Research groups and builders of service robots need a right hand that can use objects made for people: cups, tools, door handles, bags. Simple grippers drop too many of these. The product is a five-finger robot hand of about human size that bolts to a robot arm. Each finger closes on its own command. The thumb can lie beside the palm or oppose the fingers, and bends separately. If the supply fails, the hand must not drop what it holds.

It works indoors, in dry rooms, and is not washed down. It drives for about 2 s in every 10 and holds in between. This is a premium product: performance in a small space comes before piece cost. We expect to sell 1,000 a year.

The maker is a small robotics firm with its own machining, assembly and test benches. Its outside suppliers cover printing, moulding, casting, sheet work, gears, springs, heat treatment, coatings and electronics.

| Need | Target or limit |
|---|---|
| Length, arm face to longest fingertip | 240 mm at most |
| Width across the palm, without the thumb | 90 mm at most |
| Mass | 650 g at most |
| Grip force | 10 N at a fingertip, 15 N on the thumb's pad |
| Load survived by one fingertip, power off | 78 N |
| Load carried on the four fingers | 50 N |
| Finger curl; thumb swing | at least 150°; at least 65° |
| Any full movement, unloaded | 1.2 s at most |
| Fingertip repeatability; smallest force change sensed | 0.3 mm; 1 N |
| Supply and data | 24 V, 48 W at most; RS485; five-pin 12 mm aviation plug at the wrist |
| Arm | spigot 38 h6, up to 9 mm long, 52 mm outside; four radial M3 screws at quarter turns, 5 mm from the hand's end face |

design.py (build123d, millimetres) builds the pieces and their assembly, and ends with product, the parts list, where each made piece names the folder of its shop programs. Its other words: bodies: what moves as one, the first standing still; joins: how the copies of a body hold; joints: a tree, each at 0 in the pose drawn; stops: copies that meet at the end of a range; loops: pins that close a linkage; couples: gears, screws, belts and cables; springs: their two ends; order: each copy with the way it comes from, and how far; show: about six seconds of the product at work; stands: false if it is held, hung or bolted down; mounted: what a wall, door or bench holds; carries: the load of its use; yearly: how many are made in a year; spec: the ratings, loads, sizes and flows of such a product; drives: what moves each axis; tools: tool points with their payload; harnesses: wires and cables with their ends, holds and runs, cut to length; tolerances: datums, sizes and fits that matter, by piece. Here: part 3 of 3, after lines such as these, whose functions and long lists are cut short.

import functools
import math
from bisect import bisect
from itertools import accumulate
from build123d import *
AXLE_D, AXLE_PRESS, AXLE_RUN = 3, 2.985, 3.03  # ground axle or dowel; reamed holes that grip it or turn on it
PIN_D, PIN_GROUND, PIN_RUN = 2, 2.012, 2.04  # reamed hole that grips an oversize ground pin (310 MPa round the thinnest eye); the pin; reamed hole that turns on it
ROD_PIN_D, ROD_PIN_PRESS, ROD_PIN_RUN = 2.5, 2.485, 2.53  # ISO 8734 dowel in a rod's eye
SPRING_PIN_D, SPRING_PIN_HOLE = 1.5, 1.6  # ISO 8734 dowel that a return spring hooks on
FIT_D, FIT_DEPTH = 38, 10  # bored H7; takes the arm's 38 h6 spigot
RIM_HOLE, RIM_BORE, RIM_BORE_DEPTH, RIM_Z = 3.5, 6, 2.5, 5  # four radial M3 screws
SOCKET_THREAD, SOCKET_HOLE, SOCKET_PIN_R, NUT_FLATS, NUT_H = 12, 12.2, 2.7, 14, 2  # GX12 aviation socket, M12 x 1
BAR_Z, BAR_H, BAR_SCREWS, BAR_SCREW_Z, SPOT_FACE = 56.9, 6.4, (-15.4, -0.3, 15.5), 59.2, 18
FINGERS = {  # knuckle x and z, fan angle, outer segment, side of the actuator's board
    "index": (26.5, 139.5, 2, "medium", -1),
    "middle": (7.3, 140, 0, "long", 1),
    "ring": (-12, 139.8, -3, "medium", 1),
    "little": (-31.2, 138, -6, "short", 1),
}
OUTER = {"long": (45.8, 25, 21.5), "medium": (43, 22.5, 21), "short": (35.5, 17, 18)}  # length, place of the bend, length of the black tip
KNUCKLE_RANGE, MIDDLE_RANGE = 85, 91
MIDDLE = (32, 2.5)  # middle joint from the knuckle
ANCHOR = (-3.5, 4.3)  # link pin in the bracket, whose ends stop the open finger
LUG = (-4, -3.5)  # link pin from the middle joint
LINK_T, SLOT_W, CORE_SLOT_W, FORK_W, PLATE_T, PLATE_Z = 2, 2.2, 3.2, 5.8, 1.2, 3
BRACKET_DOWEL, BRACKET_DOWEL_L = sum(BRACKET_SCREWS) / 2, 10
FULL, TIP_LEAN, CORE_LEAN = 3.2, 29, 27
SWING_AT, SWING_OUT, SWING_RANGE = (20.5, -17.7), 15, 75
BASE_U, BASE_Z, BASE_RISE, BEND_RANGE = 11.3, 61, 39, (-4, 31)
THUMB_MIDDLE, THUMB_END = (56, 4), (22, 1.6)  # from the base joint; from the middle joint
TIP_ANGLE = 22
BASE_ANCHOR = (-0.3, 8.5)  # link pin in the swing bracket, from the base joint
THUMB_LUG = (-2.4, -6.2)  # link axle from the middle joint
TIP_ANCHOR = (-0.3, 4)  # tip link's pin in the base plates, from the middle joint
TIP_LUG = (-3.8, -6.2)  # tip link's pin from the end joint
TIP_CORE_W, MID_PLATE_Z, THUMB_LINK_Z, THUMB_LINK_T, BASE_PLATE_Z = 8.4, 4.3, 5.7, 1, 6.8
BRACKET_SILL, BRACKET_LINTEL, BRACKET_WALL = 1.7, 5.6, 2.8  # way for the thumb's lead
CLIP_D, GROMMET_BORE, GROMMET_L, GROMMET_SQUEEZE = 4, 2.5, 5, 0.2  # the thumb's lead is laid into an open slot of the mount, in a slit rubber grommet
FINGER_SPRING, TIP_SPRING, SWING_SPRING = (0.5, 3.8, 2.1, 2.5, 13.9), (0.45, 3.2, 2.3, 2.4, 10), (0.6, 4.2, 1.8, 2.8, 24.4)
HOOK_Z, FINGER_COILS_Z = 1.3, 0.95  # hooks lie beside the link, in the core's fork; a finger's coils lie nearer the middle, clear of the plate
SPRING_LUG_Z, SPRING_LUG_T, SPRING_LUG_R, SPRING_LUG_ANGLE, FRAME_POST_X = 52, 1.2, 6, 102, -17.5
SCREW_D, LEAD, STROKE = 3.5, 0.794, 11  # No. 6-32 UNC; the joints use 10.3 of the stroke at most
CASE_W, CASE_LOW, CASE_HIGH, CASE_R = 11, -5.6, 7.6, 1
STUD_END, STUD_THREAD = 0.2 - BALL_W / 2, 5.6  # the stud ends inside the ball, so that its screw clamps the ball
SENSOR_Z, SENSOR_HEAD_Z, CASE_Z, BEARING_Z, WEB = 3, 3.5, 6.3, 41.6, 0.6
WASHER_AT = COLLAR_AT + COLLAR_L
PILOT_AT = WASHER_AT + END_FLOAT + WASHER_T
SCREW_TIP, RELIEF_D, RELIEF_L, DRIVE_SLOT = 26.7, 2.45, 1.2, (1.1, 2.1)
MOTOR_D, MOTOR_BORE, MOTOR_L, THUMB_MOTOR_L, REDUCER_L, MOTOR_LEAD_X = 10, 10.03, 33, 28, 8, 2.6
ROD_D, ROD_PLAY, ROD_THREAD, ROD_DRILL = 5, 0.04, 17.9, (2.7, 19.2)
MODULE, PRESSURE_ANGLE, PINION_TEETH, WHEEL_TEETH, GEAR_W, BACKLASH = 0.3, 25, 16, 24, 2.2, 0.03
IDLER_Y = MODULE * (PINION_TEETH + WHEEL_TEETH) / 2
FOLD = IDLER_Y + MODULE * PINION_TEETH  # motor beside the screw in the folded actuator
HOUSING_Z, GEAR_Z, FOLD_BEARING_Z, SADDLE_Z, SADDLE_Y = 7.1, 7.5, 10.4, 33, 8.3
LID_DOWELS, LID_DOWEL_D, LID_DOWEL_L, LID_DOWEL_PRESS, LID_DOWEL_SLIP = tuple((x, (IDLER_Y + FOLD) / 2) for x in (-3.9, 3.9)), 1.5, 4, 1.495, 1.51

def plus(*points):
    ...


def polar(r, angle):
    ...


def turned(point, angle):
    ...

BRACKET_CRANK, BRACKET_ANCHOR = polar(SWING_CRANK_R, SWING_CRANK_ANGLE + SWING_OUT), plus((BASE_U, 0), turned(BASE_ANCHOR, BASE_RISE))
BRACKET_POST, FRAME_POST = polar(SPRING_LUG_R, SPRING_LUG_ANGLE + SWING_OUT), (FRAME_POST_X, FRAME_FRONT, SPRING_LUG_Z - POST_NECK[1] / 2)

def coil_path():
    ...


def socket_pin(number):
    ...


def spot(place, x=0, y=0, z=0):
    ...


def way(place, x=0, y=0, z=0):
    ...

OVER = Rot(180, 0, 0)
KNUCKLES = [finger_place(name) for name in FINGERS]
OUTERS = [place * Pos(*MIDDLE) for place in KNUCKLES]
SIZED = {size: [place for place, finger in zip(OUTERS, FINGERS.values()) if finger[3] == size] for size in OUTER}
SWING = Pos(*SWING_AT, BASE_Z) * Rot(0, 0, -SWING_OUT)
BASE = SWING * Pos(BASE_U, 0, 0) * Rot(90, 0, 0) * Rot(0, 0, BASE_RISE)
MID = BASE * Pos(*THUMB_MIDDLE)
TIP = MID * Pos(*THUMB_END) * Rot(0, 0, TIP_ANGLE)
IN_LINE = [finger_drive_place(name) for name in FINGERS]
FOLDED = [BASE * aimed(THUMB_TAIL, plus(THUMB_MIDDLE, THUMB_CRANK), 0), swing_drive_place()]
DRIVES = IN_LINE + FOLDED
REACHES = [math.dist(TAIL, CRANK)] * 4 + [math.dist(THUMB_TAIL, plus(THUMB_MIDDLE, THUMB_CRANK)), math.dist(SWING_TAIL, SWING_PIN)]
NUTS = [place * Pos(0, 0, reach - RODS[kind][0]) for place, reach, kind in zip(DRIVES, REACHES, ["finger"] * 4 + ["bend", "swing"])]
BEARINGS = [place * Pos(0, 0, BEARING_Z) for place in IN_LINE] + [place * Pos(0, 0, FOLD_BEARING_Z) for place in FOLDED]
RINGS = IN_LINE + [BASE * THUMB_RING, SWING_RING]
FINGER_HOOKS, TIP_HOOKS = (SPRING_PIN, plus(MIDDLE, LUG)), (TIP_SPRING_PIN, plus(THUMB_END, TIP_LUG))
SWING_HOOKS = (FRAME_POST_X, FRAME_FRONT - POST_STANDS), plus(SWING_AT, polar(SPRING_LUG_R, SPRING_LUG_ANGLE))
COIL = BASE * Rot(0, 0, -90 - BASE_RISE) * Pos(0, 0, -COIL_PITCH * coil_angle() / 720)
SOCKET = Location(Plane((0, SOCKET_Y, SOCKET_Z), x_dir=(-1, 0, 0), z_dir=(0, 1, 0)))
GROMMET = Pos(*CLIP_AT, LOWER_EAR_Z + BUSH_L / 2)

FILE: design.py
# ======== The product

def copies(piece, *numbers):
    return [f"{piece}-{n}" for n in numbers]


def share(piece, unit, count):
    """The copies that the unit-th finger or actuator takes, where each takes count of them."""
    return copies(piece, *range(count * (unit - 1) + 1, count * unit + 1))


def put(names, direction=None, travel=20, **more):
    return {"put": [names] if isinstance(names, str) else names, **({"from": direction, "travel": travel} if direction else {}), **more}


def hinge(name, on, moves, place, at=(0, 0), **more):
    return {"name": name, "type": "hinge", "on": on, "moves": moves, "at": spot(place, *at), "axis": way(place, z=1), **more}


def loop(first, second, place, at=(0, 0)):
    return {"between": [first, second], "at": spot(place, *at), "axis": way(place, z=1)}


def thread(male, d, pitch, start, end, at=(0, 0)):
    return {"male": male, "d": d, "pitch": pitch, "from": [*at, start], "to": [*at, end]}


def made(material, finish, *names):
    return {name: {"folder": name.lower().replace(" ", "_"), "material": material, "finish": finish} for name in names}


def bought_pin(d, length):
    return {"bought": f"hardened and ground stainless pin {d} x {length}, diameter within 0.002", "material": "hardened steel, 60 HRC", "finish": "ground steel", "grams": round(0.0062 * d * d * length, 2)}


def gear_motor_unit(names, length, ratio, amps, *grams):
    """amps: without end, at the working duty, and the servo board's limit."""
    lasting, rated, peak = (f"{TORQUE_CONSTANT * ratio * REDUCER_YIELD * a:.3f} N m at {a} A" for a in amps)
    bought = f"coreless gear motor {MOTOR_D} x {length}, hardened steel planetary reducer {ratio}:1, 8 V, {MOTOR_RPM / ratio:.0f} rpm unloaded, {rated} at {DUTY}% duty, peak {peak}, continuous {lasting}"
    return {names[0]: {"bought": bought, "material": "steel", "finish": "nickel", "grams": grams[0]}, names[1]: {"bought": bought, "material": "hardened steel", "finish": "ground steel", "grams": grams[1]}}


def bought_dowel(d, length):
    return {"bought": f"hardened stainless dowel pin {d} m6 x {length}, ISO 8734 C1", "material": "hardened stainless steel, 52 HRC", "finish": "ground steel", "grams": round(0.0062 * d * d * length, 2)}


def bought_spring(sizes, coils, newtons, grams):
    return {"bought": f"extension spring {sizes[0]} x {sizes[1]}, music wire, {coils} coils, hooks {sizes[2]} inside, {newtons} N over its travel", "material": "spring steel", "finish": "zinc steel", "grams": grams}


# The 10 x 25 motor (1.6 ohm) gives 3.2 mN m at 1.25 A and the thumb's 10 x 20 one (2.4 ohm) 2 mN m at 0.8 A. The screw, 40% efficient in MoS2 grease, makes 3.1 N of each mN m.
# The rods push, rated and peak: a finger's 205 and 262 N; behind the folded gears (1.5:1, 92%), the bend's 181 and 271 N and the swing's 130 and 260 N.
# 10 N on the longest finger, open, asks 193 N, and 15 N on the thumb's pad 149 N. Screws, gears, bushes and pins get the same grease at assembly.
# Rated force and full speed are for short-time duty, 2 s in 10: a stroke lasts under a second, and then the screw holds the grip without current.
# Each servo board keeps the mean loss of its winding under 0.6 W by the shunt, and stops the drive when the thermistor over the motor passes 70 C.
MOTOR_RPM, TORQUE_CONSTANT, REDUCER_YIELD, DUTY = 29400, 0.00256, 0.82, 20
THRUST = "thrust ball bearing F3-8M, 3 x 8 x 3.5, static rating 590 N"
SLIDER = "potentiometer slider: multi-finger wiper moulded into an insulating carrier"
SPHERICAL = "spherical plain bearing 3 x 9 x 5"
AVIATION = "GX aviation connector, 12 mm panel socket, front flange, 5 pins, 125 V, 3 A"
pieces = {
    **made("aluminium 6061-T6", "aluminium", "Wrist flange", "Palm frame", "Tail bar", "Swing seat", "Thumb seat", "Motor case", "Screw case", "Front cap", "Gear housing", "Folded case", "Folded cap"),
    **made("aluminium 7075-T6", "aluminium", "Knuckle bracket", "Thumb mount", "Swing bracket", "Thumb core", *(f"Finger core {size}" for size in OUTER)),
    **made("stainless spring steel 301", "stainless steel", "Finger plate", "Thumb base plate", "Thumb middle plate", "Finger link", "Thumb link", "Tip link"),
    **made("stainless steel 304", "stainless steel", "Gear lid"),
    **made("stainless steel 420", "ground steel", "Finger axle", "Base axle", "Thumb axle", "End axle", "Lead screw", "Thumb lead screw"),
    **made("stainless steel 420", "stainless steel", "Screw gear", "Idler gear", "Motor pinion"),  # hardened to 50 HRC for 970 MPa on the flanks at peak torque
    **made("stainless steel 303", "stainless steel", "Bracket post"),
    **made("spring steel", "blackened steel", "Bend spring"),
    **made("phosphor bronze", "bronze", "Push rod", "Long push rod", "Swing push rod", "Pull washer", "Idler axle", "Pivot bush", "Long eye spacer"),
    **made("PC-ABS", "white plastic", "Back shell", "Palm shell", "Back cuff", "Palm cuff", "Finger shell right", "Finger shell left", "Thumb shell front", "Thumb shell back", *(f"Outer shell {size}" for size in OUTER)),
    **made("PC-ABS", "black plastic", "Thumb cover front", "Thumb cover back"),
    **made("rubber NBR", "black rubber", "Palm pad", "Finger sleeve", "Thumb sleeve", "Thumb tip", *(f"Finger tip {size}" for size in OUTER)),
    **made("FR4", "green", "Main board"),
    **made("FR4", "blue", "Servo board"),
    **gear_motor_unit(("Gear motor", "Motor shaft"), MOTOR_L, 25, (0.6, 1.25, 1.6), 14, 0.28),  # ordered with its tang
    **gear_motor_unit(("Bend gear motor", "Bend motor shaft"), THUMB_MOTOR_L, 25, (0.5, 0.8, 1.2), 11.5, 0.17),
    **gear_motor_unit(("Swing gear motor", "Swing motor shaft"), THUMB_MOTOR_L, 18, (0.5, 0.8, 1.6), 11.5, 0.17),
    "Thrust housing washer": {"bought": THRUST, "material": "bearing steel 100Cr6, hardened", "finish": "ground steel", "grams": 0.55},
    "Thrust shaft washer": {"bought": THRUST, "material": "bearing steel 100Cr6, hardened", "finish": "ground steel", "grams": 0.3},
    "Thrust shim": {"bought": "shim ring 3 x 6, DIN 988, from a set in steps of 0.05, chosen for 0.03 to 0.08 of end float", "material": "spring steel", "finish": "ground steel", "grams": 0.05},
    "Disc spring": {"bought": "disc spring 8 x 3.2 x 0.5, DIN 2093, 360 N at 0.15", "material": "spring steel", "finish": "blackened steel", "grams": 0.17},
    "Bearing inner ring": {"bought": "BEARING 683"},
    "Bearing outer ring": {"bought": "BEARING 683"},
    "Tail ball": {"bought": SPHERICAL, "material": "hardened steel", "finish": "ground steel", "grams": 0.9},
    "Tail ring": {"bought": SPHERICAL, "material": "hardened steel", "finish": "ground steel", "grams": 0.7},
    **{name: {"bought": f"strain gauge load cell 500 N with overload stops to 2000 N, 1 kilohm bridge, 1.5 mV/V, stud tapped M2, flexible tail {tail} mm", "material": "stainless steel", "finish": "stainless steel", "grams": 3,
              "threads": [thread(False, 2, 0.4, STUD_END, STUD_END + STUD_THREAD)]} for name, tail in (("Force sensor", 4), ("Thumb force sensor", 14))},
    **{name: {"bought": f"linear potentiometer strip 10 k, 13 mm travel, {tail} tail", "material": "polyimide", "finish": "green plastic", "grams": 0.1} for name, tail in (("Potentiometer strip", "straight"), ("Thumb potentiometer strip", "folded"))},
    "Wiper": {"bought": SLIDER, "material": "nickel silver, spring hard", "finish": "nickel", "flexible": True},  # 0.18 N and 340 MPa as fitted
    "Wiper carrier": {"bought": SLIDER, "material": "PBT-GF30", "finish": "black plastic", "grams": 0.02},
    "Finger spring": bought_spring(FINGER_SPRING, 24, "3 to 8.4", 0.42),
    "Tip spring": bought_spring(TIP_SPRING, 17, "3.5 to 6", 0.2),
    "Swing spring": bought_spring(SWING_SPRING, 31, "7.8 to 14.3", 0.83),
    "Socket shell": {"bought": AVIATION, "material": "zinc alloy, nickel plated", "finish": "nickel", "grams": 4.5, "threads": [thread(True, SOCKET_THREAD, 1, 0, -5)]},
    "Socket insert": {"bought": AVIATION, "material": "phenolic", "finish": "black plastic", "grams": 0.6},
    "Socket pins": {"bought": AVIATION, "material": "brass, silver plated", "finish": "brass", "grams": 0.4},
    "Socket nut": {"bought": "panel nut M12 x 1", "material": "brass, nickel plated", "finish": "nickel", "grams": 1, "threads": [thread(False, SOCKET_THREAD, 1, 0, 2)]},
    "Bush": {"bought": "wrapped composite bush 3 x 4.5 x 3", "material": "mild steel strip with sintered bronze and PTFE lining", "finish": "tin-plated steel", "grams": 0.2},
    **{name: bought_pin(PIN_GROUND, length) for name, length in (("Short pin", 4), ("Link pin", 5.5), ("Stop pin", 8), ("Tip pin", 8), ("Cross pin", 16))},
    **{name: bought_dowel(ROD_PIN_D, length) for name, length in (("Swing rod pin", 6), ("Rod pin", 10), ("Thumb rod pin", 12))},
    **{name: bought_dowel(SPRING_PIN_D, length) for name, length in (("Hook pin", 8), ("Thumb hook pin", 12))},
    "Frame post": {"bought": "grooved pin with neck 2 x 8, DIN 1469", "material": "stainless steel 303", "finish": "stainless steel", "grams": 0.18},
    "Swing pin": bought_pin(AXLE_D, 6),
    "Bracket dowel": bought_dowel(AXLE_D, BRACKET_DOWEL_L),
    "Lid dowel": bought_dowel(LID_DOWEL_D, LID_DOWEL_L),
    "Lead grommet": {"bought": f"slit rubber cable sleeve {GROMMET_BORE} x {CLIP_D} x {GROMMET_L}", "material": "silicone rubber", "finish": "black rubber", "grams": 0.05},
    # Screws into metal are locked with a dry nylon patch, as liquid thread lock would crack the shells; those in the actuators take the liquid.
    **{name: {"bought": f"miniature cross-recessed pan head screw M1.2 x {length}, stainless", "material": "stainless steel 304", "finish": "stainless steel", "grams": 0.01 * length,
              "threads": [thread(True, 1.2, 0.25, -0.5, -length)]} for name, length in (("Lid screw", 4), ("Cap screw", 5), ("Tie screw", 6), ("Sensor screw", 6))},
    "Tail screw": {"bought": "ISO4762 M2x5"},
    "Mount screw": {"bought": "ISO10642 M2x6"},
    "Seat screw": {"bought": "ISO10642 M2x5"},
    "Flange screw": {"bought": "ISO10642 M4x12"},
    "Tail bar screw": {"bought": "ISO10642 M2x8"},
    "Short bar screw": {"bought": "ISO10642 M2x6"},
    "Frame screw": {"bought": "ISO4762 M2x6"},
    "Bracket screw": {"bought": "ISO4762 M2x10"},  # class 12.9, tightened to 0.35 N m
    "Shell screw": {"bought": "ISO4762 M1.6x8", "finish": "blackened steel"},

    "Shell insert": {"bought": "INSERT M1.6x3"},
    "Pivot screw": {"bought": "ISO7045 M1.6x4", "finish": "stainless steel"},
    "Seam screw": {"bought": "TAPPING 1.4x10", "finish": "stainless steel"},
}
for piece_name in ("Lead screw", "Thumb lead screw"):
    pieces[piece_name]["threads"] = [thread(True, SCREW_D, LEAD, WASHER_AT + RELIEF_L, SCREW_TIP)]
for piece_name in ("Push rod", "Long push rod", "Swing push rod"):
    pieces[piece_name]["threads"] = [thread(False, SCREW_D, LEAD, 0, ROD_THREAD)]
for piece_name in ("Tail bar", "Swing seat", "Thumb seat"):
    pieces[piece_name]["set"] = True

bodies, joins, joints, stops, loops, couples, springs, order, drives = {"palm": ["Palm frame-1"]}, [], [], [], [], [], [], [], []


def seated(n):
    """The spherical bearing is pressed in by its ring and staked, before its actuator comes."""
    return put([f"Tail ball-{n}", f"Tail ring-{n}"], way(RINGS[n - 1], z=1))


def hooked(copy, first, second, place, hooks, z):
    return {"copy": copy, "from": [first, spot(place, *hooks[0], z)], "to": [second, spot(place, *hooks[1], z)]}


def actuator(n, name, carrier, driven, hinge_place):
    """Bodies, joints and assembly of actuator n, which rocks on the carrier and pushes the driven body."""
    place, folded, m = DRIVES[n - 1], n > 4, n - 4
    front, rear, top = way(place, z=1), way(place, z=-1), way(place, y=1)
    inner, outer, still, running, washer, wiper, slider, board, ball, ring, tail_screw = (f"{piece}-{n}" for piece in (
        "Bearing inner ring", "Bearing outer ring", "Thrust housing washer", "Thrust shaft washer", "Pull washer", "Wiper", "Wiper carrier", "Servo board", "Tail ball", "Tail ring", "Tail screw"))
    shim, discs, tie_screws, rear_screws = f"Thrust shim-{n}", share("Disc spring", n, 2), share("Tie screw", n, 4), share("Sensor screw", n, 4)
    case, turning, sliding = f"{name} actuator", f"{name} screw", f"{name} rod"
    out = (NUTS[n - 1].position - BEARINGS[n - 1].position).length - PILOT_AT
    joints.extend([
        {**hinge(f"{name} tail", carrier, case, hinge_place), "at": spot(place)},  # a ball joint, which the rod's pin lets rock only about this axis
        {"name": f"{name} stroke", "type": "slide", "on": case, "moves": sliding, "at": spot(NUTS[n - 1]), "axis": front, "range": [round(-out, 2), round(STROKE - out, 2)]},
        hinge(turning, case, turning, BEARINGS[n - 1]),
    ])
    if folded:
        lid, body, guide, cap, screw, wheel, idler, pinion, cell, strip = (f"{piece}-{m}" for piece in (
            "Gear lid", "Gear housing", "Folded case", "Folded cap", "Thumb lead screw", "Screw gear", "Idler gear", "Motor pinion", "Thumb force sensor", "Thumb potentiometer strip"))
        motor, shaft, rod = f"{name.title()} gear motor-1", f"{name.title()} motor shaft-1", ("Long push rod-1", "Swing push rod-1")[m - 1]
        pin, dowels, cap_screws, rear_screws = f"Idler axle-{m}", share("Lid dowel", m, 2), share("Cap screw", m + 8, 2), rear_screws + share("Lid screw", m, 2)
        bodies.update({case: [body, lid, pin, *dowels], turning: [screw, inner, running, shim, wheel], f"{name} idler": [idler], f"{name} motor": [shaft, pinion]})
        joints.extend([hinge(f"{name} idler", case, f"{name} idler", place * Pos(0, IDLER_Y, GEAR_Z)), hinge(f"{name} motor", case, f"{name} motor", place * Pos(0, FOLD, FOLD_BEARING_Z))])
        couples.extend([{"follows": f"{name} idler", "drive": turning, "ratio": -WHEEL_TEETH / PINION_TEETH, "between": [idler, wheel]},
                        {"follows": f"{name} motor", "drive": f"{name} idler", "ratio": -1, "between": [pinion, idler]}])
        joins.extend([[wheel, screw, "glue"], [pinion, shaft, "glue"], [pin, lid, "press"], *([part, body, "press"] for part in (pin, *dowels))])
        rear_steps = [put([pin, *dowels], rear), put(wheel, rear), put([motor, shaft], front, 40), put(pinion, rear), put(idler, rear), put(lid, rear)]
    else:
        body, guide, cap, screw, rod, motor, shaft, cell, strip = (f"{piece}-{n}" for piece in (
            "Motor case", "Screw case", "Front cap", "Lead screw", "Push rod", "Gear motor", "Motor shaft", "Force sensor", "Potentiometer strip"))
        bodies.update({case: [body], turning: [screw, inner, running, shim, shaft]})
        cap_screws, rear_steps = share("Cap screw", n, 4), [put([motor, shaft], rear, 45)]
    bodies[case] += [guide, cap, motor, outer, *discs, still, washer, board, cell, strip, ball, tail_screw, *tie_screws, *rear_screws, *cap_screws]
    bodies[sliding] = [rod, wiper, slider]
    bodies[carrier].append(ring)
    loops.append({**loop(sliding, driven, hinge_place), "at": spot(place, z=REACHES[n - 1])})
    couples.append({"follows": turning, "drive": f"{name} stroke", "ratio": -360 / LEAD, "between": [screw, rod]})
    joins.extend([[outer, body, "press"], [motor, body, "glue"], [board, body, "glue"], [strip, guide, "glue"], [slider, rod, "glue"], *([tail, board, "solder"] for tail in (motor, strip, cell))])
    order.extend([  # the tails and the lead are soldered last, from above, in the open channel
        {"group": f"guide {n}", "steps": [put(guide), put(strip, front if folded else rear, 30)]}, {"group": f"nut {n}", "steps": [put(rod), put([slider, wiper], top)]},
        {"group": f"actuator {n}", "steps": [
            put(body), put(board, top), *(put(part, front, 35) for part in ([inner, outer], *discs, [still, running], shim, screw, washer)), *rear_steps, put(cell, rear), put(rear_screws, rear),
            put(f"@guide {n}", front, 35), put(tie_screws, front), put(f"@nut {n}", front, 25), put(cap, front), put(cap_screws, front)]}])
    return [motor, shaft]


def finger(n, name):
    place, size = KNUCKLES[n - 1], FINGERS[name][3]
    right, left = way(place, z=1), way(place, z=-1)
    number = [f[3] for f in FINGERS.values()][:n].count(size)
    core, shell, tip = (f"{piece} {size}-{number}" for piece in ("Finger core", "Outer shell", "Finger tip"))
    bracket, link, sleeve, rod_pin, link_pin, stop_pin, hook_pin, spring, shell_right, shell_left = (f"{piece}-{n}" for piece in (
        "Knuckle bracket", "Finger link", "Finger sleeve", "Rod pin", "Link pin", "Stop pin", "Hook pin", "Finger spring", "Finger shell right", "Finger shell left"))
    plates, axles, bushes = (share(piece, n, 2) for piece in ("Finger plate", "Finger axle", "Pivot bush"))
    screws = share("Pivot screw", n, 4)
    first, outer = f"{name} first segment", f"{name} outer segment"
    bodies.update({first: [*plates, *axles, *screws, rod_pin, hook_pin, spring, shell_right, shell_left, sleeve], outer: [core, shell, tip, link_pin, bushes[1]], f"{name} link": [link]})
    joins.extend([[stop_pin, bracket, "press"], [bushes[0], bracket, "press"], [link_pin, core, "press"], [bushes[1], core, "press"], [shell, core, "glue"], [tip, core, "glue"], [sleeve, shell_right, "glue"],
                  ["Tail bar-1", f"Tail ring-{n}", "stake"], *([f"Bracket dowel-{n}", part, "glue"] for part in (bracket, "Palm frame-1")), *([pin, side, "press"] for pin in axles for side in plates)])
    joints.extend([hinge(f"{name} knuckle", "palm", first, place, range=[0, KNUCKLE_RANGE]), hinge(f"{name} middle joint", first, outer, place, MIDDLE, range=[0, MIDDLE_RANGE]),
                   hinge(f"{name} link", "palm", f"{name} link", place, ANCHOR)])
    stops.append({"joint": f"{name} knuckle", "at": 0, "between": [plates[0], stop_pin]})
    loops.append(loop(f"{name} link", outer, place, plus(MIDDLE, LUG)))
    springs.append(hooked(spring, first, outer, place, FINGER_HOOKS, HOOK_Z))
    drives.append({"joint": f"{name} knuckle", "by": actuator(n, name, "palm", first, place), "rated": 1.13, "peak": 1.44, "speed": 129})  # on the rod's least lever, 5.5
    order.extend([
        {"group": f"{name} bracket", "steps": [put(bracket), put(bushes[0], left)]},
        {"group": f"{name} finger", "steps": [
            put(core), put(bushes[1], left), put(link, way(place, x=-1)), put(spring, way(place, y=-1)), put(link_pin, right), put(shell, way(place, y=-1)), put(tip, way(place, *polar(1, TIP_LEAN)), 30),
            put(f"@{name} bracket", way(place, x=-1)), put(stop_pin, right), put(axles, right), put(plates[0], right), put(plates[1], left), put(hook_pin, right),
            put(f"@actuator {n}", way(place, y=-1)), put(rod_pin, right), put(shell_right, right), put(shell_left, left), put(screws[::2], right), put(screws[1::2], left),
            put(sleeve, in_place="opened")]}])  # the sleeve is stretched over the tip


def thumb():
    right, left, up, down = way(BASE, z=1), way(BASE, z=-1), [0, 0, 1], [0, 0, -1]
    base_plates, mid_plates, links, screws = copies("Thumb base plate", 1, 2), copies("Thumb middle plate", 1, 2), copies("Thumb link", 1, 2), copies("Pivot screw", *range(17, 27))
    base_pins, mid_pins = ["Base axle-1", *copies("Cross pin", 1, 2, 3)], ["Thumb axle-1", "Thumb axle-2", "End axle-2"]
    bodies.update({
        "thumb bracket": ["Swing bracket-1", "Bush-3", "Bush-4", "Swing pin-1", "Swing pin-2", "Swing rod pin-1", "Short pin-1", "Short pin-2", "Bracket post-1"],
        "thumb base": [*base_plates, *base_pins, "Thumb seat-1", "Bend spring-1", "Thumb cover front-1", "Thumb cover back-1", "End axle-1", "Seam screw-1", "Seam screw-2", *screws[:4]],
        "thumb middle": [*mid_plates, *mid_pins, "Thumb rod pin-1", "Thumb hook pin-1", "Tip spring-1", *share("Long eye spacer", 1, 2), "Thumb shell front-1", "Thumb shell back-1", "Thumb sleeve-1", *screws[4:]],
        "thumb tip": ["Thumb core-1", "Thumb tip-1", "Tip pin-1"], "thumb front link": links[:1], "thumb back link": links[1:], "thumb tip link": ["Tip link-1"]})
    joins.extend([*([piece, "Swing bracket-1", "press"] for piece in bodies["thumb bracket"][1:]), *([pin, side, "press"] for pin in base_pins for side in base_plates),
                  *([pin, side, "press"] for pin in mid_pins for side in mid_plates), *([pin, "Thumb seat-1", "press"] for pin in ("Cross pin-1", "Cross pin-2")),
                  ["Bush-1", "Thumb mount-1", "press"], ["Bush-2", "Thumb mount-1", "press"], ["Thumb seat-1", "Tail ring-5", "stake"], ["Swing seat-1", "Tail ring-6", "stake"],
                  ["Tip pin-1", "Thumb core-1", "press"], ["Thumb tip-1", "Thumb core-1", "glue"], ["Thumb sleeve-1", "Thumb shell front-1", "glue"],
                  ["Lead grommet-1", "Thumb mount-1", "glue"]])  # silicone adhesive keeps the grommet in its slot until the mount is screwed down
    joints.extend([hinge("thumb swing", "palm", "thumb bracket", SWING * OVER, range=[0, SWING_RANGE]), hinge("thumb bend", "thumb bracket", "thumb base", BASE, range=list(BEND_RANGE)),
                   hinge("thumb middle joint", "thumb base", "thumb middle", MID, range=[-5, 40.5]), hinge("thumb end joint", "thumb middle", "thumb tip", TIP, range=[-2.4, 21.8]),
                   *(hinge(f"thumb {side} link", "thumb bracket", f"thumb {side} link", BASE, BASE_ANCHOR) for side in ("front", "back")),
                   hinge("thumb tip link", "thumb base", "thumb tip link", MID, TIP_ANCHOR)])
    loops.extend([*(loop(f"thumb {side} link", "thumb middle", MID, THUMB_LUG) for side in ("front", "back")), loop("thumb tip link", "thumb tip", MID, plus(THUMB_END, TIP_LUG))])
    legs = coil_path()
    springs.extend([hooked("Tip spring-1", "thumb middle", "thumb tip", MID, TIP_HOOKS, HOOK_Z), hooked("Swing spring-1", "palm", "thumb bracket", Pos(), SWING_HOOKS, FRAME_POST[2]),
                    {"copy": "Bend spring-1", "from": ["thumb bracket", spot(COIL, *(legs[0] @ 0))], "to": ["thumb base", spot(COIL, *(legs[-1] @ 1))]}])
    drives.extend([{"joint": "thumb bend", "by": actuator(5, "bend", "thumb base", "thumb middle", BASE), "rated": 2.69, "peak": 4.03, "speed": 37},  # least lever 14.9
                   {"joint": "thumb swing", "by": actuator(6, "swing", "palm", "thumb bracket", SWING), "rated": 0.79, "peak": 1.58, "speed": 108}])  # least lever 6.1
    order.append({"group": "thumb", "steps": [
        put("Thumb core-1"), put("Tip link-1", way(BASE, x=-1)), put("Tip spring-1", way(BASE, y=-1)), put("Tip pin-1", right), put("End axle-2", right), put(mid_plates[1], left),
        put(["Thumb axle-1", "Thumb axle-2"], right), put(mid_plates[0], right), put("Thumb hook pin-1", right),
        put("@actuator 5", way(BASE, x=-1)), put(share("Long eye spacer", 1, 2), way(BASE, y=-1)), put("Thumb rod pin-1", right),
        put("@thumb seat", way(FOLDED[0], z=-1)), put("Tail screw-5", way(FOLDED[0], z=-1)), put(links[0], right), put(links[1], left),
        put("@swing bracket", way(BASE, x=-1), 40), put("Short pin-1", right), put("Short pin-2", left), put("Cross pin-3", right), put(base_plates[0], right), put(base_plates[1], left),
        put("Thumb shell front-1", right), put("Thumb shell back-1", left), put("Thumb cover back-1", left), put("End axle-1", right), put("Thumb cover front-1", right),
        put(screws[::2], right), put([*screws[1::2], "Seam screw-1", "Seam screw-2"], left), put("Thumb sleeve-1", in_place="opened"), put("Thumb tip-1", way(TIP, x=1), 30),  # the sleeve is stretched on
        put("@mount", way(SWING, x=-1), 40), put("Swing pin-1", down), put("Swing pin-2", up, 10), put("Lead grommet-1", BACK_SIDE)]})


PALM_SIDE, BACK_SIDE = [0, -1, 0], [0, 1, 0]
SHELL_PATH = [[0, -3.6, 0], [-0.4, -1.2, 3.6], [-1.4, -0.8, 2.9], [-1.2, -6.2, 7], [-10, -40, 0]]  # the palm shell slips out from under the thumb, toward the fingers
for number, finger_name in enumerate(FINGERS, 1):
    finger(number, finger_name)
order += [{"group": "swing bracket", "steps": [put("Swing bracket-1"), put("Bush-3", way(BASE, z=1)), put("Bush-4", way(BASE, z=-1)), put("Bracket post-1", [0, 0, -1]),
                                               put("Bend spring-1", [0, 0, 1]), put("Base axle-1", way(BASE, z=1))]},
          {"group": "thumb seat", "steps": [put("Thumb seat-1"), seated(5), put(copies("Cross pin", 1, 2), way(BASE, z=1))]},
          {"group": "mount", "steps": [put("Thumb mount-1"), put("Bush-1", [0, 0, -1]), put("Bush-2", [0, 0, 1])]}]
thumb()
order += [
    {"group": "cuff", "steps": [put("Back cuff-1"), put("Socket nut-1", PALM_SIDE, 30), put(["Socket shell-1", "Socket insert-1", "Socket pins-1"], BACK_SIDE), put("Palm cuff-1", PALM_SIDE)]},
    {"group": "palm shell", "steps": [put("Palm shell-1"), put(share("Shell insert", 1, 4), BACK_SIDE), put("Palm pad-1", PALM_SIDE)]},
    {"group": "tail bar", "steps": [put("Tail bar-1"), *map(seated, (1, 2, 3, 4))]},
    {"group": "swing seat", "steps": [put("Swing seat-1"), seated(6)]},
    # The whole mechanism is built and run on the open frame; shells, cuff and flange come last.
    put("Palm frame-1"), put("Frame post-1", PALM_SIDE), put("@swing seat", PALM_SIDE), put(share("Seat screw", 1, 2), BACK_SIDE), put("@tail bar", BACK_SIDE), put([*share("Tail bar screw", 1, 2), "Short bar screw-1"], PALM_SIDE),
    *(step for n, (name, place) in enumerate(zip(FINGERS, IN_LINE), 1) for step in (
        put(f"@{name} finger", way(place, z=1), 90), put(f"Tail screw-{n}", way(place, z=-1), 55), put(f"Bracket dowel-{n}", PALM_SIDE), put(share("Bracket screw", n, 2), PALM_SIDE))),
    put("@actuator 6", way(FOLDED[1], z=1), 70), put("Tail screw-6", way(FOLDED[1], z=-1)),
    put("@thumb", PALM_SIDE, 40), put(share("Mount screw", 1, 3), PALM_SIDE, 40), put("Swing rod pin-1", [0, 0, -1], 50), put("Swing spring-1", [0, -0.8, -0.6]),
    put("Main board-1", BACK_SIDE), put(share("Frame screw", 1, 4), BACK_SIDE),
    put("@palm shell", path=SHELL_PATH), put("Back shell-1", BACK_SIDE, 40), put(share("Shell screw", 1, 4), BACK_SIDE),
    put("@cuff", [0, 0, -1], 45), put("Wrist flange-1", [0, 0, -1]), put(copies("Flange screw", 1, 2), [0, 0, -1], 30),
]
joins += [["Palm pad-1", "Palm shell-1", "glue"], ["Palm cuff-1", "Back cuff-1", "glue"], ["Socket insert-1", "Socket shell-1", "press"], ["Socket pins-1", "Socket insert-1", "press"],  # the socket comes as one unit
          *([insert, "Palm shell-1", "press"] for insert in share("Shell insert", 1, 4))]  # the knurled inserts are melted in

# Rails: 24 V, 2 A from the socket to the main board (fuse 3 A); 8 V, 5 A from its step-down converter, through a 1.6 A fuse each, to six 2 A headers; 3.3 V from a regulator on each board.
# Each motor (8 V; 1.25 A in a finger, 0.8 A in the thumb, 1.6 A at most) has a 4 A H-bridge on its actuator's servo board, which also reads the potentiometer strip and the load cell by their soldered tails.
# Near standstill a bridge draws only what its winding loses, 0.31 A at a finger's rated force; the controller keeps the six leads' sum under 5 A, and a drive that holds draws nothing.
# One four-wire lead an actuator carries 8 V and the serial bus. There is no brake or stop button: with the supply cut, the lead screws lock themselves.
LEAD_WIRES = (("GND", "black", 1.6), ("+8V_{}>+8V", "red", 1.6), ("TX>RX", "yellow", 0.01), ("RX>TX", "blue", 0.01))
SOCKET_WIRES = (("GND", "black", 1), ("+24V", "red", 2), ("RS485_A", "yellow", 0.05), ("RS485_B", "green", 0.05), ("GND", "black", 1))


def lead(n, name, after, *runs, **holds):
    """An actuator's lead is soldered to its servo board, potted in silicone where it leaves the case, and plugged into the main board."""
    return {"name": f"{name} lead", "after": after, "holds": holds, "runs": list(runs),
            "ends": {"servo": {"board": f"Servo board-{n}", "ref": "J1", "out": way(DRIVES[n - 1], y=0.35, z=-1)},
                     "header": {"board": "Main board-1", "ref": f"J{n + 1}", "exit": [0, 0, 1 if n < 5 else -1], "amps": 2, "keyed": "one bus: any header serves"}},
            "wires": [[net.format(n), f"header.{pin}", f"servo.{pin}", f"AWG28 silicone {colour}", amps] for pin, (net, colour, amps) in enumerate(LEAD_WIRES, 1)]}


def outlet(n, cell, aside=0):
    place = DRIVES[n - 1]
    return {"by": "glue", "on": cell, "at": spot(place, aside, FOLD * (n > 4) + CASE_HIGH + 0.25, CASE_Z), "along": way(place, z=-1), "after": f"Sensor screw-{4 * n}"}


FINGER_LEADS = ((24, 1.2, 15.8, 9.4), (27, 1.2, 15.4, 6.4), (24, 0, -0.3, 7.5), (23, 0, -15.4, 7.5))  # length, place beside the channel's middle, and where it passes the tail bar
harnesses = [
    *(lead(n, name, "Frame screw-4", ["servo", 4, "outlet", length, [x, y, BAR_Z + BAR_H / 2], "header"], outlet=outlet(n, f"Force sensor-{n}", aside))
      for n, (name, (length, aside, x, y)) in enumerate(zip(FINGERS, FINGER_LEADS), 1)),
    lead(5, "thumb bend", "Lead grommet-1", ["servo", 4, "outlet"],
         {"via": ["outlet", 50, spot(SWING, 6, 0, 6.5), spot(SWING, z=3.6), [14, -11, 65], [14.8, -5.6, 61], "mount"], "cover": "sleeve"},
         {"via": ["mount", 50, [14.6, -5.5, 47], [13, -8, 36], [10.5, -5, 30.5], [8.6, -1, 35], "header"], "cover": "sleeve"},
         outlet=outlet(5, "Thumb force sensor-1"), mount={"by": "Lead grommet-1", "at": spot(GROMMET), "along": [0, 0, -1]}),
    lead(6, "thumb swing", "Tail screw-6", ["servo", 4, "outlet", 30, [-27, -13, 75], [-24, -18, 70.5], "case", 75, [-2, -18.5, 61], [-2, -16, 44], [-6, -8, 31], [-8.6, -1, 35], "header"],
         outlet=outlet(6, "Thumb force sensor-2"), case={"tie": "Gear housing-2", "at": [-10, -18.3, 69], "along": way(FOLDED[1], z=1)}),
    {"name": "socket lead", "after": "Frame screw-4",
     "ends": {"header": {"board": "Main board-1", "ref": "J1"},
              "socket": {"on": "Socket pins-1", "by": "solder", "at": spot(SOCKET, z=-8), "out": PALM_SIDE, "pins": {str(k): spot(SOCKET, *socket_pin(k), -8) for k in range(1, 6)}}},
     "runs": [["header", 62, [7.5, 17, 33.5], [12, 14.5, 26], [8, 14, 19.5], [-2, 15, 18.5], [-10, 14, 22], [-8, 12, 28], "socket"]],
     "wires": [[net, f"header.{pin}", f"socket.{pin}", f"AWG26 silicone {colour}", amps] for pin, (net, colour, amps) in enumerate(SOCKET_WIRES, 1)]},
]


def pin_seats(*points):
    """H6 leaves the ground pins 0.004 to 0.014 tight."""
    return {"features": [{"at": [round(v, 3) for v in at], "d": PIN_D, "size": "H6"} for at in points]}


tolerances = {
    **{f"Finger core {size}": pin_seats(*((*LUG, z * (FORK_W + CORE_SLOT_W) / 4) for z in (1, -1))) for size in OUTER},
    "Knuckle bracket": pin_seats(*((*ANCHOR, z * (FORK_W + SLOT_W) / 4) for z in (1, -1))),
    "Thumb core": pin_seats(*((*turned(TIP_LUG, -TIP_ANGLE), z * (TIP_CORE_W + CORE_SLOT_W) / 4) for z in (1, -1))),
    "Swing bracket": pin_seats((*BRACKET_POST, SPRING_LUG_Z - BASE_Z + SPRING_LUG_T / 2), *((BRACKET_ANCHOR[0], y * (BRACKET_WALL + 1), BRACKET_ANCHOR[1]) for y in (1, -1))),
    "Bracket post": {"features": [{"at": [PIN_GROUND / 2, 0, -SPRING_LUG_T / 2], "size": "js6"}]},
    "Gear housing": {"features": [{"at": [*at, GEAR_Z + GEAR_W / 2], "d": LID_DOWEL_PRESS, "size": "H6"} for at in LID_DOWELS]},
    "Wrist flange": {"features": [{"at": [0, 0, RIM_Z - RIM_HOLE], "d": FIT_D, "size": "H7"}]},
    "together": [["Gear housing", "Gear lid"]],
}


def fingers_at(*angles):
    return {f"{name} knuckle": angle for name, angle in zip(FINGERS, angles)}


product = {
    "name": "Five-finger robot hand",
    "yearly": 1000,
    "pieces": pieces,
    "bodies": bodies,
    "joins": joins,
    "joints": joints,
    "stops": stops,
    "loops": loops,
    "couples": couples,
    "springs": springs,
    "drives": drives,
    "tools": [*({"on": bodies[f"{name} outer segment"][2], "at": spot(place, OUTER[finger[3]][0] - 6, 10.5), "payload_kg": 1} for (name, finger), place in zip(FINGERS.items(), OUTERS)),
              {"on": "Thumb tip-1", "at": spot(TIP, 17, 3.8), "payload_kg": 1.5}],  # 10 N at a fingertip, 15 N at the thumb
    "harnesses": harnesses,
    "order": order,
    "tolerances": tolerances,
    "show": [
        {"move": {"thumb swing": 72}, "seconds": 0.8},
        {"move": {"thumb bend": 15, **fingers_at(43, 24, 16, 8)}, "seconds": 0.9},
        {"move": {"thumb bend": 0, **fingers_at(10, 10, 10, 10)}, "seconds": 0.6},
        {"move": {"thumb bend": 4, **fingers_at(40, 42, 44, 46)}, "seconds": 0.7},
        {"move": {"thumb swing": 10, "thumb bend": 0}, "seconds": 0.7},
        {"move": {"thumb bend": 21, **fingers_at(85, 85, 85, 85)}, "seconds": 0.8},
        {"move": fingers_at(0, 0, 85, 85), "seconds": 0.8},
        {"move": {"thumb swing": 0, "thumb bend": 0, **fingers_at(0, 0, 0, 0)}, "seconds": 0.8},
    ],
    "stands": False,
    "mounted": ["Wrist flange-1"],
    "carries": [{"on": share("Finger sleeve", 1, 4), "newtons": 50, "way": BACK_SIDE}],  # a 5 kg bucket by its handle
    "spec": {"grams": 540, "volts": 24, "watts": 48, "size": [None, None, 217.8],
             "loads": [{"on": "Finger tip long-1", "newtons": 10, "way": BACK_SIDE}, {"on": "Thumb tip-1", "newtons": 15, "way": way(TIP, y=-1)},
                       {"on": "Finger tip long-1", "newtons": 78, "way": BACK_SIDE}]},
}
